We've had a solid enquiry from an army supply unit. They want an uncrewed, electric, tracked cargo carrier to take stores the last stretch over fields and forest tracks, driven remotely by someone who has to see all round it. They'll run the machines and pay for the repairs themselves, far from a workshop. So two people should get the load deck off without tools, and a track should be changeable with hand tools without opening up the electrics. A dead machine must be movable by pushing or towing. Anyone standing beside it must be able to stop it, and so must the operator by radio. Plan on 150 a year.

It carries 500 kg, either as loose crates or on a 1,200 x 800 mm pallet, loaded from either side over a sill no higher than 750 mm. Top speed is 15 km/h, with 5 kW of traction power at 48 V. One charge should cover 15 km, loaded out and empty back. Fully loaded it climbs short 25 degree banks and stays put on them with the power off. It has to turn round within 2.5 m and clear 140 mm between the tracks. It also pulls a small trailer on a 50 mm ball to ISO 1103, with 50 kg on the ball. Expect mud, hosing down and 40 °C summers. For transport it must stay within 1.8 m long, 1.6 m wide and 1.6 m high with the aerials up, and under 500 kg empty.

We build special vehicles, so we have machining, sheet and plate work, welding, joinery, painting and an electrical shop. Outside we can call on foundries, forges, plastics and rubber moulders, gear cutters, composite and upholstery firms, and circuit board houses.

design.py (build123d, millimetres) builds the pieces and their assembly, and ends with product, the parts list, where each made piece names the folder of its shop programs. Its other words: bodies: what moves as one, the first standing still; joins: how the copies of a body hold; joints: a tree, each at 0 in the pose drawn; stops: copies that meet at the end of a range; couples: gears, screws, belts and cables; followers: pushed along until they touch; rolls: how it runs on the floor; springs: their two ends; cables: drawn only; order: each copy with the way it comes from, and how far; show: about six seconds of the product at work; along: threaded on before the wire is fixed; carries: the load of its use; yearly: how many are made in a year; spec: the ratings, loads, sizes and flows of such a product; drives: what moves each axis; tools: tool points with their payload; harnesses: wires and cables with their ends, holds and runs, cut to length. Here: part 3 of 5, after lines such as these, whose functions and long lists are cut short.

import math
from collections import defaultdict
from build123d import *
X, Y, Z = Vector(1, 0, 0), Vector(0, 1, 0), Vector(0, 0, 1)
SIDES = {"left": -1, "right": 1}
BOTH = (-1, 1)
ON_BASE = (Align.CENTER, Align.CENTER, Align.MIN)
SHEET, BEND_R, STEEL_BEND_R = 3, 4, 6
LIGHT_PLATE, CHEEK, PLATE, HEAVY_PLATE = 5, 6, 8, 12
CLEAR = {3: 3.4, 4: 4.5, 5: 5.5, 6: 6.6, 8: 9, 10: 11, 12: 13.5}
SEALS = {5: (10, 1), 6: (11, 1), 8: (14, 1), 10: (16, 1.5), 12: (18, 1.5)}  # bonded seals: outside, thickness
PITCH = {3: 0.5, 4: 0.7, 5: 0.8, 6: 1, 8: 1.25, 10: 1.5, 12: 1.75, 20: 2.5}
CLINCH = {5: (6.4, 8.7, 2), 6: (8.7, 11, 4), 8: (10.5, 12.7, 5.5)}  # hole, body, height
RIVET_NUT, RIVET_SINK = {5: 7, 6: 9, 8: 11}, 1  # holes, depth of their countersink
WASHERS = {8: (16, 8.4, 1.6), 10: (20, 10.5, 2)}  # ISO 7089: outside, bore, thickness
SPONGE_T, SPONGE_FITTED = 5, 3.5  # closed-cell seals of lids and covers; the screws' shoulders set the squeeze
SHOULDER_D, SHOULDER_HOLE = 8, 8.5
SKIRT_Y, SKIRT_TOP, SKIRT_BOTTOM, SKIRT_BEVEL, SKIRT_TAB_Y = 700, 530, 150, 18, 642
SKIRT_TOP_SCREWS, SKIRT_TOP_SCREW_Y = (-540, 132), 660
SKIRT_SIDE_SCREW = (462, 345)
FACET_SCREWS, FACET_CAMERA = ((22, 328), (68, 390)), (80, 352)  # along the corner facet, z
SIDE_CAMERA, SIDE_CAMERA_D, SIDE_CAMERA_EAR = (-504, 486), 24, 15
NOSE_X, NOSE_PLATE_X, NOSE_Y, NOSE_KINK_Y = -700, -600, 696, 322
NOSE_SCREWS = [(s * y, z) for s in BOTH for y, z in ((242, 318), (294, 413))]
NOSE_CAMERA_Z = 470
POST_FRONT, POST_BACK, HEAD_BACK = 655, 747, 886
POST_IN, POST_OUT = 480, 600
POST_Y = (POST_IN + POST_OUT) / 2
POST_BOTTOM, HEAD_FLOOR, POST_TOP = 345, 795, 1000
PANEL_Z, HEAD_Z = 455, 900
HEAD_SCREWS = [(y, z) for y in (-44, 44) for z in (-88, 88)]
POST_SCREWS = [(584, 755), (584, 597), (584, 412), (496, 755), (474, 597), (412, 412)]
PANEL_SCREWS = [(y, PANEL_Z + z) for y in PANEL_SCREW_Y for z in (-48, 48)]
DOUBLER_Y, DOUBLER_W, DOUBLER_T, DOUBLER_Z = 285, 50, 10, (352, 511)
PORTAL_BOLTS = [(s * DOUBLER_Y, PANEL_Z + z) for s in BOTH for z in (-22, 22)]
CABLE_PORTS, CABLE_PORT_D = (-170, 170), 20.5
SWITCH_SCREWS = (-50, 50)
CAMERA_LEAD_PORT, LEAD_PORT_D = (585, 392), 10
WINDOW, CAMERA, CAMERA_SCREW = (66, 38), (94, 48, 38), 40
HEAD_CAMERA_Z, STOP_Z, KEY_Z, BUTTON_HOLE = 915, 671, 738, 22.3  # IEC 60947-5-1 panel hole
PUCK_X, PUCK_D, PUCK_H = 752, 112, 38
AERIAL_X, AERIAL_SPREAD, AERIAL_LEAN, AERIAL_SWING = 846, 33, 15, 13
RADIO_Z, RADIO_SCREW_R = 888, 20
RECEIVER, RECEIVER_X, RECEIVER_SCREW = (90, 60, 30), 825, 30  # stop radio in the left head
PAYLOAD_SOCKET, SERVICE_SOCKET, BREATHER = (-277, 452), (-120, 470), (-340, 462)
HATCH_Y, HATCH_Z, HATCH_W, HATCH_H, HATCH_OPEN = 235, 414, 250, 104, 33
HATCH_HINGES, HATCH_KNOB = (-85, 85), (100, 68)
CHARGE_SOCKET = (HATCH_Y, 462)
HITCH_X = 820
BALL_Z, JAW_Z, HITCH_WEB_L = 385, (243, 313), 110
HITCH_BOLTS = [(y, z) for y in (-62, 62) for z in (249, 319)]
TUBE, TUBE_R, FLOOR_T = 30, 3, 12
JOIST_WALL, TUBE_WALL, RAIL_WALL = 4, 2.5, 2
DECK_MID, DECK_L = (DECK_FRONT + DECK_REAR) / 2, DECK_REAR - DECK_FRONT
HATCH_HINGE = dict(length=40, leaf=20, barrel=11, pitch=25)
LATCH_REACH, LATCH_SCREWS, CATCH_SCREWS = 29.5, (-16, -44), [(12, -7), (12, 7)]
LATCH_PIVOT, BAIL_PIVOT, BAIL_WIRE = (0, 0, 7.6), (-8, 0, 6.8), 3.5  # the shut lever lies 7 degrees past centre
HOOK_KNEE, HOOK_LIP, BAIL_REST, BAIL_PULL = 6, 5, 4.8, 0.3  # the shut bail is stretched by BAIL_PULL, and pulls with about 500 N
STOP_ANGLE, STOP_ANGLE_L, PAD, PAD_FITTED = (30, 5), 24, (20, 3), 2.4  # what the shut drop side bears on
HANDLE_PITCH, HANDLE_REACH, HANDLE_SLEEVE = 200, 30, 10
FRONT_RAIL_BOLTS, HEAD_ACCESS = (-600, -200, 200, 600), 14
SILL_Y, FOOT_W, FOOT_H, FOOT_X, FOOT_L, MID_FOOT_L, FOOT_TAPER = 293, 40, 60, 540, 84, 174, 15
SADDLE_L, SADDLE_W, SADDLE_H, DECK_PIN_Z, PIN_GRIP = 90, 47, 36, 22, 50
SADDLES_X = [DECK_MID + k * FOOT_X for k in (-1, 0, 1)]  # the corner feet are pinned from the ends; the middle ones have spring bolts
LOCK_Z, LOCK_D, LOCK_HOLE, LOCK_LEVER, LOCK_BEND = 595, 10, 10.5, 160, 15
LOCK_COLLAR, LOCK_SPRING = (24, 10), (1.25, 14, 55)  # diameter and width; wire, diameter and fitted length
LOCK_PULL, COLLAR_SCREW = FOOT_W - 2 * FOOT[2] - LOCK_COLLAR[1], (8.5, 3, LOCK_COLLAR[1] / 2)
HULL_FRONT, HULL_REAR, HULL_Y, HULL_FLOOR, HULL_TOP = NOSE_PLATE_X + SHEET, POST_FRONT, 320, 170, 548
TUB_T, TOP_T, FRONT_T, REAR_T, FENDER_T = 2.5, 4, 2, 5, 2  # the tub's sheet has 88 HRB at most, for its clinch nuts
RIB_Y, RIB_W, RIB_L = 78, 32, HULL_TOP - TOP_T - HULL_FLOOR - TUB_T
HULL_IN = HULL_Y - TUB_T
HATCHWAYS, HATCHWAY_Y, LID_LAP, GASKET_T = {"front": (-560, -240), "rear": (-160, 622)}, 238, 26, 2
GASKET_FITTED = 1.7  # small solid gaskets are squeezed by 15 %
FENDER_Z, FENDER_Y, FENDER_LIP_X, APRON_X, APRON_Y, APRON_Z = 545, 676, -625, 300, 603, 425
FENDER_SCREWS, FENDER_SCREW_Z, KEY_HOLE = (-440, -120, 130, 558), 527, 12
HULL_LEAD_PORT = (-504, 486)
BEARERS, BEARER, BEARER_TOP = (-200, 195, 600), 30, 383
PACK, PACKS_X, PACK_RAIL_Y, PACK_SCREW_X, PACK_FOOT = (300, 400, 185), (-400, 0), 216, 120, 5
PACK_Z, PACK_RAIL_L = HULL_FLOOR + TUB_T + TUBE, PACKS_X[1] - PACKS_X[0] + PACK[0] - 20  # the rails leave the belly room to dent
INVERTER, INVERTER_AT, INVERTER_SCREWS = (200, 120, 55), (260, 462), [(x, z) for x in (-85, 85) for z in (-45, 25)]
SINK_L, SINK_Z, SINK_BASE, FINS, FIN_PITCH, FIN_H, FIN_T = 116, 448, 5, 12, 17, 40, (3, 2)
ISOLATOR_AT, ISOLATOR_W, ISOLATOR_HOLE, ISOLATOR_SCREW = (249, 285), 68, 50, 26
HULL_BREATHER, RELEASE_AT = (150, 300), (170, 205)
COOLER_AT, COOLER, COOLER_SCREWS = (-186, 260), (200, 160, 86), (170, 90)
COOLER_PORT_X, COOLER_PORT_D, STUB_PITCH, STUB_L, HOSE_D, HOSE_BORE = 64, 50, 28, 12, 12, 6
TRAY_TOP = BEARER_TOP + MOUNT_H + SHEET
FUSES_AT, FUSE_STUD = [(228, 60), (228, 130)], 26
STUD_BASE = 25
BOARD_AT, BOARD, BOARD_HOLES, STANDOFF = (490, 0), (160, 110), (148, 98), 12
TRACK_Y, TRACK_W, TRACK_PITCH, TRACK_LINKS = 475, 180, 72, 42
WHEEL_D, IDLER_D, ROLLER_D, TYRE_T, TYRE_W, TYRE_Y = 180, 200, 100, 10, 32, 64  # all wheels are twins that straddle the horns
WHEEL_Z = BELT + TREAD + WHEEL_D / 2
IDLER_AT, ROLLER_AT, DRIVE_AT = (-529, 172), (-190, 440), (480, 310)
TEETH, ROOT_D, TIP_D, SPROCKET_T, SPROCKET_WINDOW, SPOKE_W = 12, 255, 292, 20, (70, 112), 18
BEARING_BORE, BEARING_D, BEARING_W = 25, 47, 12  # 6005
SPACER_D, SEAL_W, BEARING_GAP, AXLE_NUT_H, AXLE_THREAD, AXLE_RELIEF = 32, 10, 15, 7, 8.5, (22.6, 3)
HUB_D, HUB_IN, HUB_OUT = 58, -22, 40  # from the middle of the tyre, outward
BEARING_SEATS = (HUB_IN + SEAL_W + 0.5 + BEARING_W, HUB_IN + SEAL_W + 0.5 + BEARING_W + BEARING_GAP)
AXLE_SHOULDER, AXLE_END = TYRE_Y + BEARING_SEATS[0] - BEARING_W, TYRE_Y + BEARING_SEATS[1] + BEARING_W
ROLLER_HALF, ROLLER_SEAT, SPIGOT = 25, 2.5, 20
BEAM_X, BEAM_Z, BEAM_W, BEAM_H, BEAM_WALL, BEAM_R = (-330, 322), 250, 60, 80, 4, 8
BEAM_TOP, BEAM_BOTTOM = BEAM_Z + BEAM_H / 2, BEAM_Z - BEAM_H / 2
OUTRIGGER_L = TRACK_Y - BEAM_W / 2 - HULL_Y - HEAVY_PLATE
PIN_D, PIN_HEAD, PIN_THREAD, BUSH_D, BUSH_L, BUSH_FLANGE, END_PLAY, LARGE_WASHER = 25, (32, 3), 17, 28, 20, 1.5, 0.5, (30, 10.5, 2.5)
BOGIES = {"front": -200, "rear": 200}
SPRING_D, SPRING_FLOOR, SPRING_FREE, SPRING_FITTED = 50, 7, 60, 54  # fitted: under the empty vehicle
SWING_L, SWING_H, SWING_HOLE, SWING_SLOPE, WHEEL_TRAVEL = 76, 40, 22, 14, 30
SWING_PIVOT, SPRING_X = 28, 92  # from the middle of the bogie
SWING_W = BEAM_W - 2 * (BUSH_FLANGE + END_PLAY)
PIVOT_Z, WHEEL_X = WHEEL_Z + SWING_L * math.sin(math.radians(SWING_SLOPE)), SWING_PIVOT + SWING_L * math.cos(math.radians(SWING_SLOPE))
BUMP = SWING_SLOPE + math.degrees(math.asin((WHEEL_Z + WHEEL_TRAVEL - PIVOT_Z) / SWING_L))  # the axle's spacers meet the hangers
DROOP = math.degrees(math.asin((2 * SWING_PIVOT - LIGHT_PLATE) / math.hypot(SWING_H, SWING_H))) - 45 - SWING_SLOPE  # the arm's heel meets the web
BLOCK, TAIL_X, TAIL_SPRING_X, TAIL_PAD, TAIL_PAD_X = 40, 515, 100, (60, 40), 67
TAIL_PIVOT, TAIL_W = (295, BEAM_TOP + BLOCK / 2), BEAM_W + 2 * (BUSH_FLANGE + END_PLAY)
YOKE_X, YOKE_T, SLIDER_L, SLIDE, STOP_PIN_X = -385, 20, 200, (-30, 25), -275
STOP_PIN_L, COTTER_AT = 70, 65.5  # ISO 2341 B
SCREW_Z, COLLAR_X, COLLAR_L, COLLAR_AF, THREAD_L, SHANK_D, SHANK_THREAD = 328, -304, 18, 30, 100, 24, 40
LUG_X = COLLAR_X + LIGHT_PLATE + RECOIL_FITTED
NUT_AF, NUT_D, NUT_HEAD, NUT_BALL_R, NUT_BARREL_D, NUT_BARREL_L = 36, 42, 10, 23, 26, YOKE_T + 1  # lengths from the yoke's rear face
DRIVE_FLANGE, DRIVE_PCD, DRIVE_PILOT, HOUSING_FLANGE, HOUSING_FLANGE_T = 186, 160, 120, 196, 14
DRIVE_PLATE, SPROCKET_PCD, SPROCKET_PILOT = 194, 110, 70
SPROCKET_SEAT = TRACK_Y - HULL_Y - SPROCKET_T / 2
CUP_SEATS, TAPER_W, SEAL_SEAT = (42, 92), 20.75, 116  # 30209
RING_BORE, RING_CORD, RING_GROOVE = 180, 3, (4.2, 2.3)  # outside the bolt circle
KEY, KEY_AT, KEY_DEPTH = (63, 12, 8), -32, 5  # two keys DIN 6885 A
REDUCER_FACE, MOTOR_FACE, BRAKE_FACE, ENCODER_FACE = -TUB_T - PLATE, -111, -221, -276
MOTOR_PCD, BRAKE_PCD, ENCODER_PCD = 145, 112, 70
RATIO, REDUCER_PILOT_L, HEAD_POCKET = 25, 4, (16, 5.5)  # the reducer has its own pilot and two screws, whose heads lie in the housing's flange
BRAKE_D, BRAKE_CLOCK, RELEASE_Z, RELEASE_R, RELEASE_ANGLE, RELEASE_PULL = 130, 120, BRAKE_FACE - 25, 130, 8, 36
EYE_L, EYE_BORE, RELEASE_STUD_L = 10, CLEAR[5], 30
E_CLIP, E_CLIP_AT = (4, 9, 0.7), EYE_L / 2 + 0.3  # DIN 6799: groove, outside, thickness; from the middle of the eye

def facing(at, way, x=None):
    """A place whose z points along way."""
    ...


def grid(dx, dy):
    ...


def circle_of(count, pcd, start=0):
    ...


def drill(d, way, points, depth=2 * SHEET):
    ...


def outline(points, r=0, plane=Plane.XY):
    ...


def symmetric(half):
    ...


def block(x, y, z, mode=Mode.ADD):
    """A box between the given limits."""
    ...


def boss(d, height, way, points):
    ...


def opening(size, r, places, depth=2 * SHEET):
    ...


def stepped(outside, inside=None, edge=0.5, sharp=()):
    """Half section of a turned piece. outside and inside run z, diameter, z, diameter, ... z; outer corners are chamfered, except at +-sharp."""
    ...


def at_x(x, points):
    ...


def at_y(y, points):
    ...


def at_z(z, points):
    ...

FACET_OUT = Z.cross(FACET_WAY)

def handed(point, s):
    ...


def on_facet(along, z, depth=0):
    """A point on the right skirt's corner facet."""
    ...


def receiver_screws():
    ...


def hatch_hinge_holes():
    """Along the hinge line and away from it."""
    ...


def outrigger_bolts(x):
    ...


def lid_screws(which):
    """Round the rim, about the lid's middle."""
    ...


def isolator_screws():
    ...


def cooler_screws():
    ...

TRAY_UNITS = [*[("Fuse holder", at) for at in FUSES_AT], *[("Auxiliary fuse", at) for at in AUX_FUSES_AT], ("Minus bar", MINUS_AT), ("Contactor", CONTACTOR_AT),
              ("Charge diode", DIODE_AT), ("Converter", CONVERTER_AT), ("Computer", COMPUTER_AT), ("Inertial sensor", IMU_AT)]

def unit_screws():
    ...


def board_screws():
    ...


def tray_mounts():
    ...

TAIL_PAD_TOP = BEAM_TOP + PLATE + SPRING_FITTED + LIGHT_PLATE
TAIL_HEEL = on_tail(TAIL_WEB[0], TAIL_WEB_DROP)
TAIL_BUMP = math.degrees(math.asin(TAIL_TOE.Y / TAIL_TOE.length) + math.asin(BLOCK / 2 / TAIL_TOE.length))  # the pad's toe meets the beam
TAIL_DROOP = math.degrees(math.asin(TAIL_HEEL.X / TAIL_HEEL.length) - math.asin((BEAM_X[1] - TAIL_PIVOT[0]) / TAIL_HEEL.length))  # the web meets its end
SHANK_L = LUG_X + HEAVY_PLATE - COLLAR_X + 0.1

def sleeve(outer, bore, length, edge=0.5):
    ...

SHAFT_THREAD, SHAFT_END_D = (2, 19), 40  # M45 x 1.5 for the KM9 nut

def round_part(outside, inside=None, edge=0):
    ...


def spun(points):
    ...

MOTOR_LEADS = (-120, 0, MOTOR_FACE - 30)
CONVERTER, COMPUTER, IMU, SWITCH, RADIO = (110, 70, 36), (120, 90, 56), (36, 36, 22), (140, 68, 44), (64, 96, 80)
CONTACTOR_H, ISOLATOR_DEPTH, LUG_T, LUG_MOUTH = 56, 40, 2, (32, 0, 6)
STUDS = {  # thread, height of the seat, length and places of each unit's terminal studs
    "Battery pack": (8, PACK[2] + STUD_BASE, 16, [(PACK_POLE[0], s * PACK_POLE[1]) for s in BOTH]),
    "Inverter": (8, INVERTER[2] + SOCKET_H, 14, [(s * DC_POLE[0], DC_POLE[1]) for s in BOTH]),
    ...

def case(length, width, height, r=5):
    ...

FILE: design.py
def make_charge_socket():
    with BuildPart() as socket:
        revolve(stepped((-9, 30, 0, 34, 22)), Axis.Z)
        case(60, 36, 9)
        drill(4, Z, [(s * 24, 0, 0) for s in BOTH], 9)
        drill(6, Z, [(s * 7, 0, -9) for s in BOTH], 12)
        drill(2, Z, [(0, s * 9, -9) for s in BOTH], 8)  # pilot contacts
    return socket.part


def make_charge_cap():
    """Moulded 3 % under the socket's 30 mm collar, so that it grips and seals."""
    return round_part((0, 36, 8), (0, 29.1, 6, 0, 8), 1)


def make_hatch_knob():
    return round_part((0, 12, 12, 24, 24), (0, 4, 9, 0, 24), 1)


def hinge_leaf(length, leaf, barrel, pitch, fixed, screw):
    """The pin runs along X; the leaf points to +Y with its back at z = -barrel / 2. M5 holes are countersunk, M4 holes tapped."""
    back, knuckle = -barrel / 2, length / 4
    with BuildPart() as half:
        with BuildSketch(Plane.XY.offset(back)) as plan:
            Rectangle(length, leaf, align=(Align.CENTER, Align.MIN))
            fillet(plan.vertices().group_by(Axis.Y)[-1], 5)
        extrude(amount=barrel / 2)
        Cylinder(barrel / 2, length, rotation=(0, 90, 0))
        for x in [(-knuckle - 0.1, knuckle + 0.1)] if fixed else [(-length, -knuckle), (knuckle, length)]:
            block(x, (-barrel, barrel / 2 + 0.3), (-barrel, barrel), Mode.SUBTRACT)
        Cylinder(2.5 if fixed else 2.53, length, rotation=(0, 90, 0), mode=Mode.ADD if fixed else Mode.SUBTRACT)
        with Locations(*[(s * pitch / 2, pitch / 2, 0) for s in BOTH]):
            CounterSinkHole(CLEAR[5] / 2, 5.6, counter_sink_angle=90) if screw == 5 else Hole(screw / 2)
    return half.part


def make_latch_base():
    with BuildPart() as base:
        block((-51, 21), (-8.8, 8.8), (0, 1.5))
        block((16, 21), (-13, 13), (0, BAIL_REST))
        for s in BOTH:  # the bail lies on a fork astride the hook, and so pushes the side shut
            extrude(outline([(21, 1.8), (36, 1.8), (37, 3.2), (43, 3.2), (43, BAIL_REST), (21, BAIL_REST)], plane=Plane.XZ.offset(s * 5.5)), s * 7.5)
            block((-4, 4), (s * 7.3, s * 8.8), (0, 14))
        with Locations(facing(LATCH_PIVOT, Y)):
            Cylinder(2, 21)
        drill(4.5, Z, [(x, 0, 0) for x in LATCH_SCREWS])
    return base.part


def make_latch_lever():
    with BuildPart() as lever:
        extrude(outline([(5, 6), (5, 15), (0, 18), (-48, 18), (-57, 21), (-57, 19.5), (-48, 16.5), (-40, 15), (-12, 3.5), (0, 3.5)], plane=Plane.XZ),
                10.5, both=True)
        block((-47, 6), (-8.9, 8.9), (0, 16.5), Mode.SUBTRACT)
        block((-4, 6), (-8.9, 8.9), (0, 20), Mode.SUBTRACT)
        opening((LATCH_SCREWS[0] - LATCH_SCREWS[1] + 10, 10), 5, [Pos(sum(LATCH_SCREWS) / 2, 0, 18)])
        drill(4.1, Y, [LATCH_PIVOT], 11)
        drill(3.6, Y, [BAIL_PIVOT], 11)
    return lever.part


def make_latch_bail():
    """As it sits, tight under the hook; free, it is shorter by BAIL_PULL."""
    x, _, z = BAIL_PIVOT
    half, wire = 12.8, BAIL_WIRE / 2
    tip = LATCH_REACH + z - HOOK_KNEE + wire * math.sqrt(2)
    leg = [(x - 2.5, half), (4, half), (13, 17), (tip, 9)]  # kinked, so that it springs
    with BuildPart() as bail:
        with BuildLine():
            FilletPolyline(*[(a, -b, z) for a, b in leg], *at_z(z, leg[::-1]), radius=4)
        with BuildSketch(Plane(facing((x - 2.5, -half, z), X))):
            Circle(wire)
        sweep()
        for s in BOTH:
            boss(3.4, 3.6, Y * -s, [(x, s * half, z)])
    return bail.part


def make_catch_plate():
    """The hook's lip leans over the bail and draws it in towards the post."""
    lip = HOOK_KNEE + HOOK_LIP
    with BuildPart() as catch:
        block((-2.5, 19), (-13, 13), (0, 1.5))
        extrude(outline([(-2.5, 0), (0, 0), (0, HOOK_KNEE), (HOOK_LIP, lip), (HOOK_LIP - 1.8, lip + 1.8), (-2.5, HOOK_KNEE + 1.1)], plane=Plane.XZ), 5, both=True)
        drill(4.5, Z, at_z(0, CATCH_SCREWS))
    return catch.part


def make_stop_pad():
    d, h = PAD
    return spun([(0, 0), (d / 2, 0), (0.42 * d, -h), (0, -h)])


def make_lock_collar():
    d, width = LOCK_COLLAR
    with BuildPart() as collar:
        revolve(stepped((0, d, width), (0, LOCK_D, width)), Axis.Z)
        block((0, d), (-0.6, 0.6), (0, width), Mode.SUBTRACT)
        with Locations(facing(Vector(COLLAR_SCREW) + Y * width, Y)):
            CounterBoreHole(CLEAR[3] / 2, 3, width, width + COLLAR_SCREW[1])
        drill(3, Y, [COLLAR_SCREW], d)
    return collar.part


def make_deck_handle():
    half = HANDLE_PITCH / 2
    with BuildPart() as handle:
        with BuildLine():
            FilletPolyline((-half, 0, 0), (-half, 0, HANDLE_REACH), (half, 0, HANDLE_REACH), (half, 0, 0), radius=18)
        with BuildSketch(Plane((-half, 0, 0))):
            Circle(6)
        sweep()
        drill(6, Z, [(s * half, 0, 0) for s in BOTH], 13)
    return handle.part


def make_stop_pin():
    with BuildPart() as pin:
        revolve(stepped((-STOP_PIN_L, 10, 0, 18, 4), edge=1), Axis.Z)
        drill(3.2, X, [(0, 0, -COTTER_AT)])
    return pin.part


def make_deck_pin():
    with BuildPart() as pin:
        revolve(stepped((-59.6, 10, 0, 14, 2.5, 22, 17.5, 8, 21.5), edge=1), Axis.Z)
        with Locations(*[(s * 4.1, 0, -PIN_GRIP - 1.7) for s in BOTH]):  # locking balls
            Sphere(1.9)
    return pin.part


def make_spring_clip():
    with BuildPart() as clip:
        with BuildLine():
            FilletPolyline((16, 0), (-22, 0), (-22, 9), (-14, 9), (-7, 2.5), (0, 7.3), (7, 2.5), (14, 7), radius=3)
        with BuildSketch(Plane.YZ.offset(16)):
            Circle(1)
        sweep()
    return clip.part


def make_tube_plug():
    with BuildPart() as plug:
        case(TUBE, TUBE, 1.5, TUBE_R)
        with BuildSketch():
            RectangleRounded(TUBE - 2 * RAIL_WALL, TUBE - 2 * RAIL_WALL, 2)
        extrude(amount=-5)
    return plug.part


def make_hole_plug():
    return round_part((-6, HEAD_ACCESS, 0, 17, 1.5), edge=0.5)


def make_tow_ball():
    """50 mm ball of ISO 1103 on a jaw pin; the collar seats at z = 0."""
    seat = JAW_Z[1] + HEAVY_PLATE
    grip = seat - JAW_Z[0]
    with BuildPart() as ball:
        revolve(stepped((-grip - 22, 20, 0.2 - grip, 25, 0, 48, 12, 29, BALL_Z - seat), edge=1.5), Axis.Z)
        with Locations((0, 0, BALL_Z - seat)):
            Sphere(25)
        block((-25, 25), (-25, 25), (BALL_Z - seat + 23, BALL_Z), Mode.SUBTRACT)
    return ball.part


def crate(length, width, height):
    with BuildPart() as box:
        Box(length, width, height, align=ON_BASE)
        with BuildSketch(Plane.XY.offset(height - 20)):  # joint under the lid
            Rectangle(length, width)
            Rectangle(length - 6, width - 6, mode=Mode.SUBTRACT)
        extrude(amount=2, mode=Mode.SUBTRACT)
        with Locations((0, 0, height)), GridLocations(length - 130, 0, 2, 1):  # battens
            Box(55, width - 30, 18, align=ON_BASE)
        block((-20, 20), (-width / 2 - 4, -width / 2 + 10), (height - 55, height + 2))  # hasp
    return box.part


# ---------------------------------------------------------------- bought: fasteners

def hexagon(across_flats, z, height, mode=Mode.ADD):
    with BuildSketch(Plane.XY.offset(z)) as sketch:
        RegularPolygon(across_flats / 2, 6, major_radius=False)
    extrude(sketch.sketch, height, mode=mode)


def cap_screw(d, length):
    head, key = {3: (5.5, 2.5), 4: (7, 3), 5: (8.5, 4), 6: (10, 5), 8: (13, 6), 10: (16, 8), 12: (18, 10)}[d]
    with BuildPart() as screw:
        revolve(stepped((-length, d, 0, head, d), edge=0.3), Axis.Z)
        hexagon(key, d, -0.55 * d, Mode.SUBTRACT)
    return screw.part


def button_screw(d, length):
    head, key = {4: (7.6, 2.5), 5: (9.5, 3), 6: (10.5, 4), 8: (14, 5), 10: (17.5, 6)}[d]
    with BuildPart() as screw:
        with BuildSketch(Plane.XZ):
            with BuildLine():
                Polyline((0.7 * key, 0.55 * d), (0, 0.55 * d), (0, -length), (d / 2, -length), (d / 2, 0), (head / 2, 0), (head / 2, 0.08 * d))
                RadiusArc((head / 2, 0.08 * d), (0.7 * key, 0.55 * d), -0.6 * head)
            make_face()
        revolve(axis=Axis.Z)
        hexagon(key, 0.55 * d, -0.33 * d, Mode.SUBTRACT)
    return screw.part


def sunk_screw(length):
    with BuildPart() as screw:
        revolve(outline([(0, 0), (0, -length), (2.5, -length), (2.5, -3.1), (5.6, 0)], plane=Plane.XZ), Axis.Z)
        hexagon(3, 0, -2.2, Mode.SUBTRACT)
    return screw.part


def make_cover_screw():
    shoulder = SHEET + SPONGE_FITTED
    with BuildPart() as screw:
        revolve(stepped((-shoulder - 7, 5, -shoulder, SHOULDER_D, 0, 12, 3), sharp=(shoulder,)), Axis.Z)
        hexagon(3, 3, -2.2, Mode.SUBTRACT)
    return screw.part


def make_blind_rivet():
    back = -RAIL_WALL - 1.5
    return spun([(1.2, 1.5), (3, 1.2), (4, 0.6), (4, 0), (2, 0), (2, back), (2.9, back), (2.9, back - 1.6), (2.2, back - 4), (1.2, back - 4)])


def bonded_seal(d):
    """Steel ring and rubber lip as one piece"""
    outside, t = SEALS[d]
    return sleeve(outside, d + 0.7, t, 0)


def make_flange_bolt():
    with BuildPart() as bolt:
        revolve(stepped((-20, 12, 0, 26, 3)), Axis.Z)
        hexagon(16, 3, 8.5)
    return bolt.part


def nut(d, across_flats, height, collar=0):
    with BuildPart() as piece:
        hexagon(across_flats, 0, height)
        if collar:
            Cylinder(0.44 * across_flats, height + collar, align=ON_BASE)
        Hole(d / 2)
    return piece.part


def rivet_nut(d, wall):
    r, fold = RIVET_NUT[d] / 2, -wall - 1.5
    return spun([(d / 2 + 0.3, 0), (r + RIVET_SINK, 0), (r, -RIVET_SINK), (r, -wall), (1.35 * r, -wall), (1.35 * r, fold), (r, fold),
                 (r, fold - 1.2 * d), (d / 2, fold - 1.2 * d), (d / 2, fold), (d / 2 + 0.3, fold)])


def clinch_nut(d):
    hole, body, height = CLINCH[d]
    return round_part((-0.9, hole, 0, body, height), (-0.9, d, height))


def make_blind_clinch_nut():
    hole, body, _ = CLINCH[6]
    return round_part((-0.9, hole, 0, body, 11), (-0.9, 6, 10, 0, 11))


# ---------------------------------------------------------------- where each copy goes, and in what order
# Terminal nuts go on dry; every other thread without a lock nut or jam nut takes threadlocker, and those into the hull take sealant
# Bought bushes, seals, plugs, clinch parts and the encoder's ring are sold oversize or swage themselves in; they are drawn at their seat's size

PLACES, BODIES = defaultdict(list), defaultdict(list, hull=[])
JOINS, JOINTS, STOPS, COUPLES, FOLLOWERS, SPRINGS, DRIVES, ROLLING, TIES = [], [], [], [], [], [], [], [], {}


def put(piece, *places, body="hull"):
    names = [f"{piece}-{len(PLACES[piece]) + k + 1}" for k in range(len(places))]
    PLACES[piece] += places
    BODIES[body] += names
    return names


def join(kind, these, those):
    JOINS.extend([a, b, kind] for a in these for b in those)
    return these


def come(names, way=None, travel=100):
    return {"put": names, "from": Vector(way), "travel": travel} if way else {"put": names}


def fasten(piece, way, points, body="hull", travel=45, then=()):
    names = put(piece, *[facing(p, way) for p in points], body=body)
    return {"put": names, "path": [way * travel, *then]} if then else come(names, way, travel)


def clinch(d, sheet, way, points, kind="Clinch nut"):
    step = fasten(f"{kind} M{d}", way, points, travel=10)
    join("press", step["put"], sheet)
    return step


def rivet_nuts(piece, tube, way, points, body="hull"):
    step = fasten(piece, way, points, body)
    join("crimp", step["put"], [tube])
    return step


def sealed(piece, d, way, points, travel=45, then=None):
    """Fasteners through the hull, each on a bonded seal. then gives the further way out for a point."""
    batches = [[Vector(p)] for p in points] if then else [[Vector(p) for p in points]]
    return [fasten(name, way, [p + way * rise for p in batch], travel=travel, then=then(batch[0]) if then else ())
            for batch in batches for name, rise in ((f"Bonded seal M{d}", 0), (piece, SEALS[d][1]))]


def on_washers(piece, d, way, points):
    return [fasten(f"Washer M{d}", way, points), fasten(piece, way, [Vector(p) + way * WASHERS[d][2] for p in points])]


def tie_mounts(name, host, way, along, points, travel=110, then=()):
    """Bonded saddles for the cable ties of one way, numbered along it."""
    mounts = join("glue", put("Tie mount", *[facing(p, way, along) for p in points]), host)
    TIES.update({f"{name} {k}": (mount, Vector(p), way, along) for k, (mount, p) in enumerate(zip(mounts, points), 1)})
    return {"put": mounts, "path": [way * travel, *then]} if then else come(mounts, way, travel)


def push_grommets(piece, sheet, way, points):
    return come(join("snap", put(piece, *[facing(p, way) for p in points]), sheet), way, 120)


def group(name, steps, way=None, travel=100, **how):
    return [{"group": name, "steps": steps}, {**come([f"@{name}"], way, travel), **how}]


def spot(place, *point):
    return (place * Pos(*point)).position


def heading(place, way=Z):
    return spot(place, *way) - place.position


def joint(name, on, at, axis, kind="hinge", **more):
    JOINTS.append({"name": name, "type": kind, "on": on, "moves": name, "at": Vector(at), "axis": Vector(axis), **more})
    return name


def across(x, y, z, up=Z):
    """Place of a tube that lies across the vehicle."""
    return facing((x, y, z), up, Y)


def pack_screws(rise):
    return [(x + dx, y, PACK_Z + rise) for x in PACKS_X for dx, y in grid(2 * PACK_SCREW_X, 2 * PACK_RAIL_Y)]


def weld_hull():
    tub = put("Hull tub", Pos())
    steps = [come(tub), *[clinch(6, tub, Y * -s, [(x, s * HULL_IN, FENDER_SCREW_Z) for x in FENDER_SCREWS], "Blind clinch nut") for s in BOTH]]
    backing, ribs = {}, []
    for s in BOTH:
        backing[s] = put("Backing plate", *[facing((x, s * HULL_IN, BEAM_Z), Y * -s) for x in BOGIES.values()])
        plate = put("Drive plate", facing((DRIVE_AT[0], s * HULL_IN, DRIVE_AT[1]), Y * -s))
        ribs += join("weld", put("Hull rib", *[facing((DRIVE_AT[0] + k * (DRIVE_PLATE + TOP_T) / 2, s * HULL_IN, HULL_FLOOR + TUB_T), Z, Y * -s)
                                               for k in BOTH]), plate)
        steps += [come(join("weld", backing[s] + plate, tub), Y * -s), come(ribs[-2:], Y * -s)]
    rails = put("Battery rail", *[Pos(sum(PACKS_X) / 2, s * PACK_RAIL_Y, PACK_Z - TUBE / 2) for s in BOTH])
    members = put("Crossmember", *[across(x, 0, BEAM_Z) for x in BOGIES.values()])
    for k, member in enumerate(members):
        join("weld", [member], [backing[s][k] for s in BOTH])
    bearers = put("Bearer", *[across(x - BEARER / 2 - 2, 0, BEARER_TOP, -Z) for x in BEARERS])
    front, rear = put("Front wall", Pos(HULL_FRONT, 0)), put("Rear wall", Pos(HULL_REAR - REAR_T, 0))
    top = join("weld", put("Hull top", Pos(0, 0, HULL_TOP)), tub + front + rear)
    saddles = put("Deck saddle", *[Pos(x, s * SILL_Y, HULL_TOP) for s in BOTH for x in SADDLES_X[::2]])
    saddles += put("Lock saddle", *[facing((DECK_MID, s * SILL_Y, HULL_TOP), Z, X * s) for s in BOTH])
    gussets = join("weld", put("Hull gusset", *[facing((x, s * HULL_IN, HULL_TOP - TOP_T), Z, Y * -s) for s in BOTH for x in SADDLES_X]), tub + top)
    ribs += join("weld", put("Hull rib", *[facing((HULL_REAR - REAR_T, s * RIB_Y, HULL_FLOOR + TUB_T), Z, -X) for s in BOTH]), rear)
    join("weld", ribs, tub + top)
    join("weld", rails + bearers + front + rear, tub)  # MAG; the shell, backing plates and drive plates are welded all round
    switch_seat, way_out = Vector(HULL_REAR - REAR_T, *ISOLATOR_AT), dict(travel=220, then=[Y * -100, Z * 400])
    return steps + [come(rails, Z, 400), come(members, Z, 400), come(front, -X), come(rear, X), come(ribs[-2:], Z, 400),
                    come(bearers, Z, 250), come(gussets, Z), come(top, Z), come(join("weld", saddles, top), Z),
                    *[rivet_nuts("Rivet nut M6", rail, Z, [p for p in pack_screws(0) if p[1] * s > 0]) for s, rail in zip(BOTH, rails)],
                    *[push_grommets("Hull grommet", tub, Y * s, at_y(s * HULL_IN, [HULL_LEAD_PORT])) for s in BOTH],
                    tie_mounts("wall", tub, Y, X, [(x, -HULL_IN, 470) for x in (-400, -280, -160, -40, 80)], then=[X * 20, Z * 200]),
                    tie_mounts("bow", front, X, Y, [(HULL_FRONT + FRONT_T, y, 420) for y in (210, 70, -70, -210)]),
                    *[tie_mounts(f"{side} bearer", bearers[:1], Z, X, [(BEARERS[0], s * 260, BEARER_TOP)], 40, [X * 100 - Y * s * 100])
                      for side, s in SIDES.items()],
                    *[tie_mounts(f"{side} pack", tub, Y * -s, X, [(x, s * HULL_IN, 405) for x in (-70, 70)]) for side, s in SIDES.items()],
                    tie_mounts("brake", rear, -X, Z, [(HULL_REAR - REAR_T, s * 30, 385) for s in BOTH], 20, [Z * 40, X * -80]),
                    tie_mounts("cooler", rear, -X, Z, [(HULL_REAR - REAR_T, -110, 385)], 20, [Z * 40, X * -80]),
                    fasten("Isolator gasket", -X, [switch_seat], **way_out), fasten("Isolator", -X, [switch_seat - X * GASKET_FITTED], **way_out),
                    fasten("Button screw M5x16", X, at_x(HULL_REAR, isolator_screws())),
                    fasten("Breather", X, at_x(HULL_REAR, [HULL_BREATHER])),
                    fasten("Thin nut M16", -X, at_x(HULL_REAR - REAR_T, [HULL_BREATHER]), travel=220, then=[Z * 400])]


def fit_cooler():
    place = facing((HULL_REAR, *COOLER_AT), X)
    unit = [come(put("Cooler", place)), come(put("Cooler O-ring", place * Pos(COOLER_PORT_X, 0, RING_GROOVE[1] / 2)), -X)]
    return [*group("cooler", unit, X),
            *sealed("Cap screw M6x16", 6, -X, at_x(HULL_REAR - REAR_T, cooler_screws()), 220, lambda p: [Y * -p.Y, Z * 400])]


def fit_brake_release():
    """Pulled out and twisted, the handle holds both brakes open, so that a dead vehicle can be pushed or towed."""
    place, name = facing((HULL_REAR, *RELEASE_AT), X), "brake release"
    control = put("Release guide", place) + put("Release handle", place, body=name)
    joint(name, "hull", place.position, X, "slide", range=[0, RELEASE_PULL], holds_by=control)
    return [come(control, X), fasten("Thin nut M16", -X, at_x(HULL_REAR - REAR_T, [RELEASE_AT]), travel=220, then=[Z * 400])]


def drive_place(s):
    return facing((DRIVE_AT[0], s * HULL_Y, DRIVE_AT[1]), Y * s)


def brake_place(s):
    """Each brake is turned on its three screws until its release lever points forward and down."""
    return drive_place(s) * Rot(0, 0, s * BRAKE_CLOCK)


def fit_drive(side, s):
    at, out = drive_place(s), Y * s
    axis, rotor = joint(f"{side} sprocket", "hull", spot(at, 0, 0, sum(CUP_SEATS) / 2), -Y), joint(f"{side} rotor", "hull", spot(at, 0, 0, MOTOR_FACE), -Y)

    def ring(piece, count, pcd, start, z, way, body="hull", travel=45):
        return fasten(piece, way, [spot(at, x, y, z) for x, y in circle_of(count, pcd, start)], body, travel)

    reducer = put("Reducer case", at) + put("Reducer input stage", at, body=rotor) + put("Reducer carrier", at, body=axis)
    motor = put("Motor stator", at) + put("Motor rotor", at, body=rotor)
    lever = joint(f"{side} brake lever", "hull", spot(at, 0, 0, RELEASE_Z), heading(brake_place(s), Y), range=[0, RELEASE_ANGLE])
    brake = put("Brake body", brake_place(s)) + put("Brake disc", at, body=rotor) + put("Brake lever", brake_place(s), body=lever)
    COUPLES.append({"follows": lever, "drive": "brake release", "ratio": RELEASE_ANGLE / RELEASE_PULL, "cable": True})
    unit = [come(reducer), come(motor, -out), ring("Cap screw M8x25", 4, MOTOR_PCD, 45, MOTOR_FACE - 12, -out),
            come(brake, -out), ring("Cap screw M6x65", 3, BRAKE_PCD, 60, ENCODER_FACE, -out, travel=70),
            come(put("Encoder case", at) + join("press", put("Encoder ring", at, body=rotor), motor[1:]), -out),
            ring("Button screw M4x10", 2, ENCODER_PCD, 90, ENCODER_FACE - 4, -out),
            tie_mounts(f"{side} motor", motor[:1], -X, Y, [spot(at, MOTOR_LEADS[0] - 28, 0, MOTOR_LEADS[2] - 25)])]
    inner, outer = at * Pos(0, 0, CUP_SEATS[0]) * Rot(180, 0, 0), at * Pos(0, 0, CUP_SEATS[1])
    housing, shaft = put("Output housing", at), put("Output shaft", at, body=axis)
    cups, cones = join("press", put("Taper bearing outer ring", inner, outer), housing), join("press",
            put("Taper bearing inner ring", inner, outer, body=axis), shaft)
    # the housing is packed with grease, and the nut sets the bearings' preload
    output = [come(housing), come([cups[1], cones[1]], out),
              come(join("press", put("Shaft seal", at * Pos(0, 0, SEAL_SEAT)), housing), out), come(shaft, out, 200),
              come([cups[0], cones[0]], -out, 120), come(put("Shaft nut", inner * Pos(0, 0, TAPER_W), body=axis), -out),
              *[come(put("Shaft key", at * facing((k * (SHAFT_END_D / 2 - KEY_DEPTH), 0, KEY_AT), X * k, Z), body=axis), X * k, 20) for k in BOTH],
              come(put("Housing O-ring", at * Pos(0, 0, RING_GROOVE[1] / 2)), -out)]
    sprocket = put("Sprocket", at * Pos(0, 0, SPROCKET_SEAT), body=axis)
    COUPLES.append({"follows": rotor, "drive": axis, "ratio": RATIO, "between": reducer[1:], "unit": True})
    # 11 N m x 25 x 0.94; the inverter limits the peak. The rated torque holds to 87 rpm and falls to 77 N m at 290 rpm, which is 15 km/h
    DRIVES.append({"joint": axis, "by": motor, "rated": 258, "peak": 400, "speed": 1740, "brake": True})
    ROLLING.append([axis, *sprocket])
    return [*group(f"{side} drive unit", unit, path=[out * -40, Z * 106, out * -20, Z * 26 - X * 80, out * -22, Z * 220]),
            ring("Button screw M8x25", 2, DRIVE_PCD, 90, 0, out), *group(f"{side} output", output, out),
            *sealed("Cap screw M10x40", 10, out, [spot(at, *p, HOUSING_FLANGE_T) for p in circle_of(6, DRIVE_PCD)]), come(sprocket, out),
            ring("Cap screw M12x35", 6, SPROCKET_PCD, 0, SPROCKET_SEAT + SPROCKET_T, out, axis)]


def release_eye(s, outward):
    """A point on the axis of a brake lever's eye. Both eyes lie on one line, and close along it."""
    return spot(brake_place(s), RELEASE_R, 0, RELEASE_Z + outward)


def connect_brake_release():
    """The bare stud is threaded through the right eye, and the ferrule follows it. The stud's nuts are set so that both levers
    reach the stops inside their brakes as the handle locks, and are then jammed on the left eye."""
    left, right = [f"{side} brake lever" for side in SIDES]
    wire_end = [come(put("Release stud", facing(release_eye(-1, 0), Y), body=left)),
                come(put("Nut M5", facing(release_eye(-1, -EYE_L / 2), Y), body=left), -Y, RELEASE_STUD_L)]
    return [fasten("Release ferrule", Y, [release_eye(1, 0)], right),
            come(put("Release clip", facing(release_eye(1, -E_CLIP_AT), -Y), body=right), -X, 20),
            *group("release wire end", wire_end, Y, 30), fasten("Nut M5", -Y, [release_eye(-1, EYE_L / 2)], left)]


def wheel_bearing(at, way, hub, wheel, on):
    seat = facing(at, way)
    return come(join("press", put("Wheel bearing outer ring", seat, body=wheel), hub) + put("Wheel bearing inner ring", seat, body=on), way)


def wheel_seal(at, way, hub, wheel):
    return come(join("press", put("Wheel seal", facing(at, way), body=wheel), hub), way)


def runs_in_track(s, name, tread):
    drive, sprocket = ROLLING[s > 0]
    COUPLES.append({"follows": name, "drive": drive, "between": [tread[0], sprocket], "belt": f"Track-{1 + (s > 0)}"})


def twin_wheels(s, station, on, centre, wheel_piece="Road wheel", tyre_piece="Wheel tyre", spaced=False):
    """A fixed axle with a wheel at each end, on two bearings, packed with grease between a cassette seal and a cap. The track turns both as one."""
    name = joint(station, on, centre, -Y)
    steps = [come(put("Wheel axle", facing(centre, Y), body=on), Y * s, 220)]
    for hand, out in (("inner", Y * -s), ("outer", Y * s)):
        place = facing(centre + out * TYRE_Y, out)
        wheel = put(wheel_piece, place, body=name)
        band = join("overmould", put(tyre_piece, place, body=name), wheel)
        first, second = [spot(place, 0, 0, z) for z in BEARING_SEATS]
        hub = [come(wheel), come(band, out), wheel_bearing(first, -out, wheel, name, on), fasten("Bearing spacer", out, [first], on),
               wheel_bearing(second, out, wheel, name, on), wheel_seal(spot(place, 0, 0, HUB_IN + SEAL_W), -out, wheel, name)]
        if spaced:
            steps += [fasten("Axle spacer", out, [centre + out * SWING_W / 2], on, 90)]
        steps += [*group(f"{name}, {hand}", hub, out, 62), fasten("Axle nut", out, [centre + out * AXLE_END], on, 25),
                  come(join("press", put("Hub cap", place * Pos(0, 0, HUB_OUT), body=name), wheel), out, 25)]
    runs_in_track(s, name, band)
    return steps


def bushes(part, pivot, width, body):
    return [come(join("press", put("Pivot bush", facing(pivot + Y * k * width / 2, Y * k), body=body), part), Y * k, 30) for k in BOTH]


def pin_pivot(piece, pivot, out, grip, body):
    end = pivot + out * grip / 2
    return [come(put(piece, facing(end - out * grip, out), body=body), -out, 85), fasten("Large washer M10", out, [end], body),
            fasten("Button screw M10x16", out, [end + out * LARGE_WASHER[2]], body)]


def wheel_spring(seat, way, arm):
    step = fasten("Wheel spring", way, [seat + way * PLATE])
    SPRINGS.append({"copy": step["put"][0], "from": ["hull", seat + way * PLATE], "to": [arm, seat + way * (PLATE + SPRING_FITTED)]})
    return [step, *on_washers("Button screw M8x16", 8, way, [seat + way * (PLATE + SPRING_FLOOR)])]


def weld_track_frame(s):
    y, out = s * TRACK_Y, Y * s
    beam = put("Track beam", Pos(sum(BEAM_X) / 2, y, BEAM_Z))
    seats = put("Spring seat", *[facing((x + k * SPRING_X, y, BEAM_BOTTOM), -Z) for x in BOGIES.values() for k in BOTH])
    on_top = put("Spring seat", Pos(TAIL_SPRING_X, y, BEAM_TOP)) + put("Pivot block", facing((TAIL_PIVOT[0], y, TAIL_PIVOT[1]), Y))
    lug = put("Spring lug", Pos(LUG_X, y, SCREW_Z))
    steps = [come(beam), come(join("weld", seats, beam), -Z), come(join("weld", on_top + lug, beam), Z)]  # MAG
    for x in BOGIES.values():
        outrigger = join("weld", put("Outrigger", across(x, y - s * (BEAM_W + OUTRIGGER_L) / 2, BEAM_Z)), beam)
        web = join("weld", put("Hanger web", Pos(x, y)), beam)
        steps += [come(outrigger, -out), come(join("weld", put("Outrigger flange", facing((x, s * HULL_Y, BEAM_Z), out)), outrigger), -out), come(web, -Z),
                  come(join("weld", put("Hanger plate", *[Pos(x, y + k * (BEAM_W + LIGHT_PLATE) / 2) for k in (-s, s)]), beam + web), -Z)]
    return steps + [come(join("weld", put("Roller bracket", Pos(ROLLER_AT[0], y + k * (BEAM_W + CHEEK) / 2, ROLLER_AT[1])), beam + lug), Y * k, 30) for k in BOTH]


def last(piece, back=0):
    return f"{piece}-{len(PLACES[piece]) - back}"

def fit_swing_arms(side, s):
    steps, slope = [], math.radians(SWING_SLOPE)
    for number, (x, k) in enumerate([(x, k) for x in BOGIES.values() for k in BOTH], 1):
        pivot, way = Vector(x + k * SWING_PIVOT, s * TRACK_Y, PIVOT_Z), Vector(k * math.cos(slope), 0, -math.sin(slope))
        name = joint(f"{side} swing arm {number}", "hull", pivot, Y * -k, range=[-DROOP, BUMP])
        arm = put("Swing arm", facing(pivot + way * SWING_L / 2, way.cross(Y * k), way), body=name)
        steps += [*wheel_spring(Vector(x + k * SPRING_X, s * TRACK_Y, BEAM_BOTTOM), -Z, name),
                  *group(name, [come(arm), *bushes(arm, pivot, SWING_W, name)], -Z), *pin_pivot("Swing pin", pivot, Y * s, BEAM_W + 2 * LIGHT_PLATE, "hull"),
                  *twin_wheels(s, f"{side} road wheel {number}", name, pivot + way * SWING_L, spaced=True)]
        STOPS.extend([{"joint": name, "at": -DROOP, "between": [arm[0], last("Hanger web", x < 0)]},
                      {"joint": name, "at": BUMP, "between": [last("Axle spacer"), last("Hanger plate", 2 * (x < 0))]}])
    return steps


def fit_tail_arm(side, s):
    y, out = s * TRACK_Y, Y * s
    pivot, centre = Vector(TAIL_PIVOT[0], y, TAIL_PIVOT[1]), Vector(TAIL_X, y, WHEEL_Z)
    name, way = joint(f"{side} tail arm", "hull", pivot, -Y, range=[-TAIL_DROOP, TAIL_BUMP]), (centre - pivot).normalized()
    plates = put("Tail plate", *[Pos(pivot + Y * k * (TAIL_W + CHEEK) / 2) for k in BOTH], body=name)
    web = join("weld", put("Tail web", facing(pivot + Vector(TAIL_HEEL.X, 0, TAIL_HEEL.Y), way.cross(Y), way), body=name), plates)
    pad = join("weld", put("Tail pad", across(TAIL_PAD_X, y, TAIL_PAD_TOP, -Z), body=name), plates)
    tube = join("weld", put("Axle tube", facing(centre - Y * AXLE_SHOULDER, Y), body=name), plates)
    STOPS.extend({"joint": name, "at": at, "between": [stop[0], last("Track beam")]} for at, stop in ((-TAIL_DROOP, web), (TAIL_BUMP, pad)))
    return [*bushes([last("Pivot block")], pivot, BEAM_W, "hull"), *wheel_spring(Vector(TAIL_SPRING_X, y, BEAM_TOP), Z, name),
            *group(name, [come(plates[:1]), come(web + pad, Y), come(plates[1:], Y), come(tube, Y, 120)], Z, 250),
            *pin_pivot("Tail pin", pivot, out, TAIL_W + 2 * CHEEK, name), *twin_wheels(s, f"{side} tail wheel", name, centre)]


def fit_idler(side, s):
    # A stone in the track pushes fork and screw back against the recoil spring; that stroke is no joint of its own
    y, out = s * TRACK_Y, Y * s
    collar, seat, centre = Vector(COLLAR_X, y, SCREW_Z), Vector(YOKE_X + YOKE_T, y, SCREW_Z), Vector(IDLER_AT[0], y, IDLER_AT[1])
    slide = joint(f"{side} tension slide", "hull", (BEAM_X[0], y, BEAM_Z), -X, "slide", range=list(SLIDE))
    turns, jam = [travel * 360 / PITCH[20] for travel in SLIDE], f"{side} jam nut"
    screw = joint(f"{side} tension screw", "hull", collar, -X, range=[-turns[1], -turns[0]], after={jam: turns[1]})
    setting = JOINTS[-1]
    joint(jam, screw, seat - X * NUT_BARREL_L, -X, "screw", pitch=PITCH[20], range=[0, turns[1]])  # to the end of the thread
    spindle, yoke = put("Tension screw", facing(collar, -X), body=screw), put("Yoke", Pos(YOKE_X, y, BEAM_Z), body=slide)
    nut = put("Tension nut", facing(seat, -X), body=slide)
    slider = join("weld", put("Slider", Pos(YOKE_X + YOKE_T + SLIDER_L / 2, y, BEAM_Z), body=slide), yoke)
    plates = join("weld", put("Fork plate", *[Pos(centre + Y * k * (BEAM_W + CHEEK) / 2) for k in BOTH], body=slide), yoke)
    fork = [come(yoke), come(slider, X), *[come([plate], Y * k) for k, plate in zip(BOTH, plates)],
            come(join("weld", put("Axle tube", facing(centre - Y * AXLE_SHOULDER, Y), body=slide), plates), Y, 120),
            *twin_wheels(s, f"{side} idler", slide, centre, "Idler wheel", "Idler tyre"), come(nut, X), come(spindle, X),
            fasten("Spring washer", X, [collar], travel=220), fasten("Recoil spring", X, [collar + X * LIGHT_PLATE], travel=220),
            fasten("Thin nut M20", -X, [seat - X * NUT_BARREL_L], jam)]
    setting["holds_by"] = fork[-1]["put"] + nut
    head = Vector(STOP_PIN_X, y + s * (BEAM_W / 2 + WASHERS[10][2]), BEAM_Z)
    washers = [fasten("Washer M10", Y * k, [(STOP_PIN_X, y + k * BEAM_W / 2, BEAM_Z)], travel=20) for k in (s, -s)]
    stop = fasten("Stop pin", out, [head], travel=80)
    clip = come(join("snap", put("Spring clip", facing(head - out * (COTTER_AT - 0.4), out)), stop["put"]), -X, 30)
    COUPLES.append({"follows": slide, "drive": screw, "ratio": -PITCH[20] / 360, "between": nut + spindle})
    STOPS.extend({"joint": slide, "at": travel, "between": slider + stop["put"]} for travel in SLIDE)
    return [*group(f"{side} fork", fork, -X, 220), fasten("Nut M20", X, [collar + X * SHANK_L], screw), washers[0], stop, washers[1], clip]


def fit_return_roller(side, s):
    centre = Vector(ROLLER_AT[0], s * TRACK_Y, ROLLER_AT[1])
    name = joint(f"{side} return roller", "hull", centre, -Y)
    roller = put("Return roller", facing(centre, Y), body=name)
    first, second = [wheel_bearing(centre + Y * k * ROLLER_SEAT, Y * k, roller, name, "hull") for k in BOTH]
    steps = [come(roller), first, come(put("Roller axle", facing(centre, Y)), Y), second]
    for out in (-Y, Y):
        steps += [fasten("Roller spacer", out, [centre + out * (ROLLER_SEAT + BEARING_W)]), wheel_seal(centre + out * (ROLLER_HALF - SEAL_W), out, roller, name)]
    runs_in_track(s, name, roller)
    return [*group(name, steps, Z), *[fasten("Flange bolt M12x20", out, [centre + out * (BEAM_W / 2 + CHEEK)]) for out in (-Y, Y)]]


def fit_track(side, s):
    out, track = Y * s, put("Track", Pos(0, s * TRACK_Y))
    steps = [*weld_track_frame(s), *fit_swing_arms(side, s), *fit_tail_arm(side, s), *fit_idler(side, s), *fit_return_roller(side, s)]
    bolts = at_y(s * (HULL_IN - PLATE), [p for x in BOGIES.values() for p in outrigger_bolts(x)])
    return [*group(f"{side} track frame", steps, path=[Z * -95, out * 400]),
            *sealed("Cap screw M12x25", 12, -out, bolts, 120), {"put": track, "in_place": "wound"}]


def fit_fender(side, s):
    """Screwed on from outside, so that a track is changed without opening the hull."""
    fender = put(f"{side.title()} fender", Pos())
    nuts = clinch(8, fender, -Z, [(x, s * SKIRT_TOP_SCREW_Y, FENDER_Z - FENDER_T) for x in SKIRT_TOP_SCREWS])
    ties = tie_mounts(f"{side} fender", fender, -Z, Y, [(SIDE_CAMERA[0], s * y, FENDER_Z - FENDER_T) for y in (550, 420)])
    return [*group(f"{side} fender", [come(fender), nuts, ties], Z),
            fasten("Button screw M6x12", Y * s, [(x, s * (HULL_Y + FENDER_T), FENDER_SCREW_Z) for x in FENDER_SCREWS])]


def fit_camera(at, back, long_way, wall, screw):
    return [come(put("Camera gasket", facing(at, back, long_way)), back), come(put("Camera", facing(Vector(at) + back * GASKET_FITTED, back, long_way)), back),
            fasten(screw, -back, [Vector(at) - back * wall + long_way * k * CAMERA_SCREW for k in BOTH])]


def fit_nose():
    plate = put("Nose plate", Pos())
    return [*group("nose", [come(plate), come(join("weld", put("Bumper", Pos()), plate), -X - Z)], -X),  # TIG
            fasten("Button screw M8x20", -X, at_x(NOSE_PLATE_X, NOSE_SCREWS)),
            *sealed("Lock nut M8", 8, X, at_x(HULL_FRONT + FRONT_T, NOSE_SCREWS), 20, lambda p: [Y * -p.Y, X * 60, Z * 250]),
            *fit_camera((HULL_FRONT + FRONT_T, 0, NOSE_CAMERA_Z), X, Y, SHEET + FRONT_T, "Button screw M4x16")]


def fit_hitch():
    plate = put("Hitch plate", Pos(HULL_REAR, 0))
    jaws = join("weld", put("Hitch jaw", *[Pos(HITCH_X, 0, z) for z in JAW_Z]), plate)  # MAG
    web = join("weld", put("Hitch web", Pos(HULL_REAR + PLATE, 0, JAW_Z[0] + HEAVY_PLATE)), plate + jaws)
    return [*group("hitch", [come(plate), come(web, X), come(jaws, X)], X), fasten("Cap screw M10x30", X, at_x(HULL_REAR + PLATE, HITCH_BOLTS)),
            *sealed("Lock nut M10", 10, -X, at_x(HULL_REAR - REAR_T, HITCH_BOLTS), 220)]


def fit_tow_ball():
    return [fasten("Tow ball", Z, [(HITCH_X, 0, JAW_Z[1] + HEAVY_PLATE)], travel=120), fasten("Nut M20", -Z, [(HITCH_X, 0, JAW_Z[0])])]


def fit_portal():
    inside = POST_FRONT + SHEET
    front = put("Portal front", Pos())
    back = join("weld", put("Portal back", Pos()), front)  # TIG, seams dressed
    doublers = join("weld", put("Portal doubler", *[Pos(inside, s * DOUBLER_Y) for s in BOTH]), front)  # at their ends only
    heads = [(s * POST_Y + y, HEAD_Z + z) for s in BOTH for y, z in HEAD_SCREWS]
    steps = [come(back), clinch(5, back, -X, at_x(POST_BACK - SHEET, symmetric(POST_SCREWS) + PANEL_SCREWS) + at_x(HEAD_BACK - SHEET, heads)),
             *group("portal front", [come(front), come(doublers, X)], -X, 300), come(join("weld", put("Portal liner", Pos()), front + back), Z, 500)]
    for side, s in SIDES.items():
        wall = join("weld", put("Post side", Pos(POST_FRONT, s * (POST_OUT - SHEET / 2), POST_BOTTOM)), front + back)
        arm = join("weld", put(f"{side.title()} foot arm", Pos()), front + wall)
        nuts = [clinch(8, arm, Y * -s, at_y(s * (SKIRT_Y - 2 * SHEET), [SKIRT_SIDE_SCREW])),
                clinch(8, arm, handed(-FACET_OUT, s), [handed(on_facet(*p, 2 * SHEET), s) for p in FACET_SCREWS])]
        steps += [come(wall, Y * s), *group(f"{side} foot arm", [come(arm), *nuts], Y * s - X)]
    steps += [push_grommets("Lead grommet", front, -X, at_x(inside, symmetric([CAMERA_LEAD_PORT])[::-1]))]
    for side, s in SIDES.items():
        steps += [tie_mounts(f"{side} housing", front, X, Y, [(inside, s * 350, PANEL_Z)]),
                  tie_mounts(f"{side} doubler", [doublers[s > 0]], X, Y, [(inside + DOUBLER_T, s * (DOUBLER_Y - 15), PANEL_Z)]),
                  tie_mounts(f"{side} post", front, X, Z, [(inside, s * (POST_Y + 15), z) for z in (540, 645, 750)])]
        steps += fit_camera((inside, s * POST_Y, HEAD_CAMERA_Z), X, Z, SHEET, "Button screw M4x12")
    steps += [fasten("Stop receiver", Z, [(RECEIVER_X, -POST_Y, HEAD_FLOOR + SHEET)], then=[X * 200]),
              fasten("Button screw M4x10", -Z, at_z(HEAD_FLOOR, receiver_screws()))]
    pucks, rods = [(PUCK_X, s * POST_Y) for s in BOTH], [(AERIAL_X, POST_Y + s * AERIAL_SPREAD) for s in BOTH]
    steps += [fasten("Satellite antenna", Z, at_z(POST_TOP, pucks)), fasten("Thin nut M16", -Z, at_z(POST_TOP - SHEET, pucks)),
              come(put("Rod antenna", *[Location(p, turn - AERIAL_SWING) for p, turn in zip(at_z(POST_TOP, rods), (180, 0))]), Z),
              *[fasten("Thin nut M12", -Z, [(x, y, POST_TOP - SHEET)], travel=60, then=[Y * (POST_Y - y), X * 100]) for x, y in rods]]
    return [*group("portal", steps, X, 300), fasten("Cap screw M10x35", X, at_x(inside + DOUBLER_T, PORTAL_BOLTS)),
            *sealed("Lock nut M10", 10, -X, at_x(HULL_REAR - REAR_T, PORTAL_BOLTS), 40, lambda p: [Y * -p.Y / 2, Z * 200]),
            fasten("Cable gland", -X, [(HULL_REAR - REAR_T, y, PANEL_Z) for y in CABLE_PORTS], travel=60),
            fasten("Gland nut", X, [(inside, y, PANEL_Z) for y in CABLE_PORTS]),
            fasten("Network switch", X, [(inside, 0, PANEL_Z)], travel=100),
            *sealed("Button screw M5x16", 5, -X, [(HULL_REAR - REAR_T, y, PANEL_Z) for y in SWITCH_SCREWS]),
            tie_mounts("switch", ["Network switch-1"], X, Y, [(inside + SWITCH[2], 0, PANEL_Z - 20)])]


def inverter_place(s, off=SHEET):
    return facing((INVERTER_AT[0], s * (HULL_IN - off), INVERTER_AT[1]), Y * -s, X * s)


def fit_inverters():
    steps = []
    for s in BOTH:
        steps += [come(put("Heat spreader", inverter_place(s, 0)), Y * -s), come(put("Inverter", inverter_place(s)), Y * -s),
                  come(put("Heat sink", facing((INVERTER_AT[0], s * HULL_Y, SINK_Z), Z, X * s)), Y * s),
                  *sealed("Cap screw M6x20", 6, Y * s, [(INVERTER_AT[0] + x, s * (HULL_Y + SINK_BASE), INVERTER_AT[1] + z) for x, z in INVERTER_SCREWS], 70)]
    return steps


def fit_tray():
    packs = put("Battery pack", *[Pos(x, 0, PACK_Z) for x in PACKS_X])
    steps = [come(packs, Z, 400), fasten("Cap screw M6x16", Z, pack_screws(PACK_FOOT)),
             fasten("Tray mount", Z, at_z(BEARER_TOP, tray_mounts())), fasten("Lock nut M6", -Z, at_z(BEARER_TOP - SHEET, tray_mounts()), travel=20)]
    tray, under = put("Electronics tray", Pos(0, 0, TRAY_TOP)), TRAY_TOP - SHEET
    posts = fasten("Board standoff", -Z, at_z(under + STANDOFF, board_screws()))
    join("press", posts["put"], tray)
    bench = [come(tray), clinch(5, tray, -Z, at_z(under, unit_screws())), posts,
             come([name for unit, at in TRAY_UNITS for name in put(unit, Pos(*at, TRAY_TOP))], Z),
             fasten("Button screw M5x10", Z, at_z(TRAY_TOP + 4, unit_screws())),
             come(put("Plus bar", Pos(FUSES_AT[0][0] + FUSE_STUD, (FUSES_AT[0][1] + FUSES_AT[1][1]) / 2, TRAY_TOP + STUD_BASE)), Z),
             tie_mounts("main", tray, Z, X, at_z(TRAY_TOP, [(410, 211), (510, 211)])),
             tie_mounts("signal", tray, Z, X, at_z(TRAY_TOP, [(245, -211), (320, -211)])),
             tie_mounts("aisle", tray, Z, Y, at_z(TRAY_TOP, [(388, 0)])), tie_mounts("charge", tray, Z, X, at_z(TRAY_TOP, [(430, 66), (560, 68)])),
             come(put("Controller board", Pos(*BOARD_AT, under + STANDOFF)), Z), fasten("Cap screw M3x8", Z, at_z(under + STANDOFF + 1.6, board_screws()))]
    return [*steps, *group("tray", bench, Z, 200), fasten("Cap screw M6x10", Z, at_z(TRAY_TOP, tray_mounts())),
            come(put("Main lug", facing((FUSES_AT[1][0] + FUSE_STUD, FUSES_AT[1][1], TRAY_TOP + STUD_BASE + SHEET), Z, X + Y)), Z, 200)]


def clamp_lugs(*units):
    # Each nut clamps the harness's ring lugs, which fill the gap under it; only the main lug is a piece
    stacks = {("Fuse holder", 1): SHEET + LUG_T, ("Contactor", 0): 2 * LUG_T, ("Contactor", 1): 2 * LUG_T}
    steps = []
    for unit in units:
        d, seat, _, points = STUDS[unit]
        for place in PLACES[unit]:
            seats = [spot(place, *p, seat + stacks.get((unit, k), LUG_T)) for k, p in enumerate(points)]
            way_out = dict(travel=160, then=[Y * -100, Z * 400]) if unit == "Isolator" else dict(travel=25, then=[Z * 200])
            steps += [fasten(f"Nut M{d}", heading(place), seats, **way_out)]
    return steps


def close_portal():
    seat, head_seat = POST_BACK + SPONGE_FITTED, HEAD_BACK + SPONGE_FITTED
    face = seat + SHEET
    stop, key = [(face, -POST_Y, z) for z in (STOP_Z, KEY_Z)]
    switch = put("Stop switch", facing(stop, X)) + put("Stop button", facing(stop, X), body="stop button")
    joint("stop button", "hull", stop, -X, "slide", range=[0, 5], holds_by=switch)
    left = [come(put("Left post cover", Pos(seat, 0))), come(switch, X), fasten("Key switch", X, [key]),
            fasten("Button nut", -X, [Vector(p) - X * SHEET for p in (stop, key)])]
    right = [come(put("Right post cover", Pos(seat, 0))), *fit_camera((seat, POST_Y, STOP_Z), -X, Z, SHEET, "Button screw M4x12")]
    radio = [come(put("Radio cover", Pos(head_seat, POST_Y, HEAD_Z))), fasten("Radio", -X, [(head_seat, POST_Y, RADIO_Z)]),
             fasten("Button screw M4x10", X, [(head_seat + SHEET, POST_Y + y, RADIO_Z + z) for y, z in circle_of(4, 2 * RADIO_SCREW_R)])]
    rise = HATCH_HINGE["barrel"] / 2
    pin = Vector(face + rise, HATCH_Y, HATCH_Z)
    tilted = Location(pin, (0, HATCH_OPEN, 0)) * Pos(rise, 0)
    normal, hatch = X.rotate(Axis.Y, HATCH_OPEN), "charge hatch"
    leaves = [put("Hatch hinge fixed leaf", facing(pin + Y * y, X)) + put("Hatch hinge moving leaf", facing(pin + Y * y, -normal, -Y), body=hatch)
              for y in HATCH_HINGES]
    joint(hatch, "hull", pin, Y, range=[-HATCH_OPEN, 150 - HATCH_OPEN], holds_by=leaves[0])
    panel = [come(put("Rear panel", Pos(seat, 0))), fasten("Panel socket", X, at_x(face, [PAYLOAD_SOCKET, SERVICE_SOCKET])),
             fasten("Breather", X, at_x(face, [BREATHER])),
             fasten("Thin nut M16", -X, at_x(seat, [PAYLOAD_SOCKET, SERVICE_SOCKET, BREATHER])),
             fasten("Charge socket", -X, at_x(seat, [CHARGE_SOCKET])),
             fasten("Button screw M4x10", X, [(face, CHARGE_SOCKET[0] + k * 24, CHARGE_SOCKET[1]) for k in BOTH]),
             come(join("press", put("Charge cap", facing((face, *CHARGE_SOCKET), X)), ["Charge socket-1"]), X),
             *[come(pair, X) for pair in leaves], fasten("Button screw M4x8", -X, [(seat, HATCH_Y + y, HATCH_Z + z) for y, z in hatch_hinge_holes()]),
             *group(hatch, [come(put("Charge hatch", tilted, body=hatch)), fasten("Hatch knob", normal, [spot(tilted, SHEET, *HATCH_KNOB)], hatch),
                            fasten("Button screw M4x10", -normal, [spot(tilted, 0, *HATCH_KNOB)], hatch)], normal),
             fasten("Button screw M4x8", normal, [spot(tilted, SHEET, *p) for p in hatch_hinge_holes()], hatch)]
    heads = [(s * POST_Y + y, HEAD_Z + z) for s in BOTH for y, z in HEAD_SCREWS]
    gaskets = put("Post gasket", Pos(POST_BACK, 0), Pos(POST_BACK + SPONGE_T, 0) * Rot(0, 0, 180)) + put("Panel gasket", Pos(POST_BACK, 0))
    gaskets += put("Head gasket", *[Pos(HEAD_BACK, s * POST_Y, HEAD_Z) for s in BOTH])
    return [come(gaskets, X), *group("left post cover", left, X), *group("right post cover", right, X),
            *group("radio", radio, X), come(put("Head cover", Pos(head_seat, -POST_Y, HEAD_Z)), X),
            *group("rear panel", panel, X), fasten("Cover screw", X, at_x(face, symmetric(POST_SCREWS) + PANEL_SCREWS) + at_x(head_seat + SHEET, heads))]


def close_hull():
    steps = []
    for which, span in HATCHWAYS.items():
        middle = sum(span) / 2
        steps += [come(put(f"{which.title()} gasket", Pos(middle, 0, HULL_TOP)), Z),
                  come(put(f"{which.title()} lid", Pos(middle, 0, HULL_TOP + SPONGE_FITTED)), Z),
                  fasten("Cover screw", Z, [(middle + x, y, HULL_TOP + SPONGE_FITTED + SHEET) for x, y in lid_screws(which)])]
    return steps
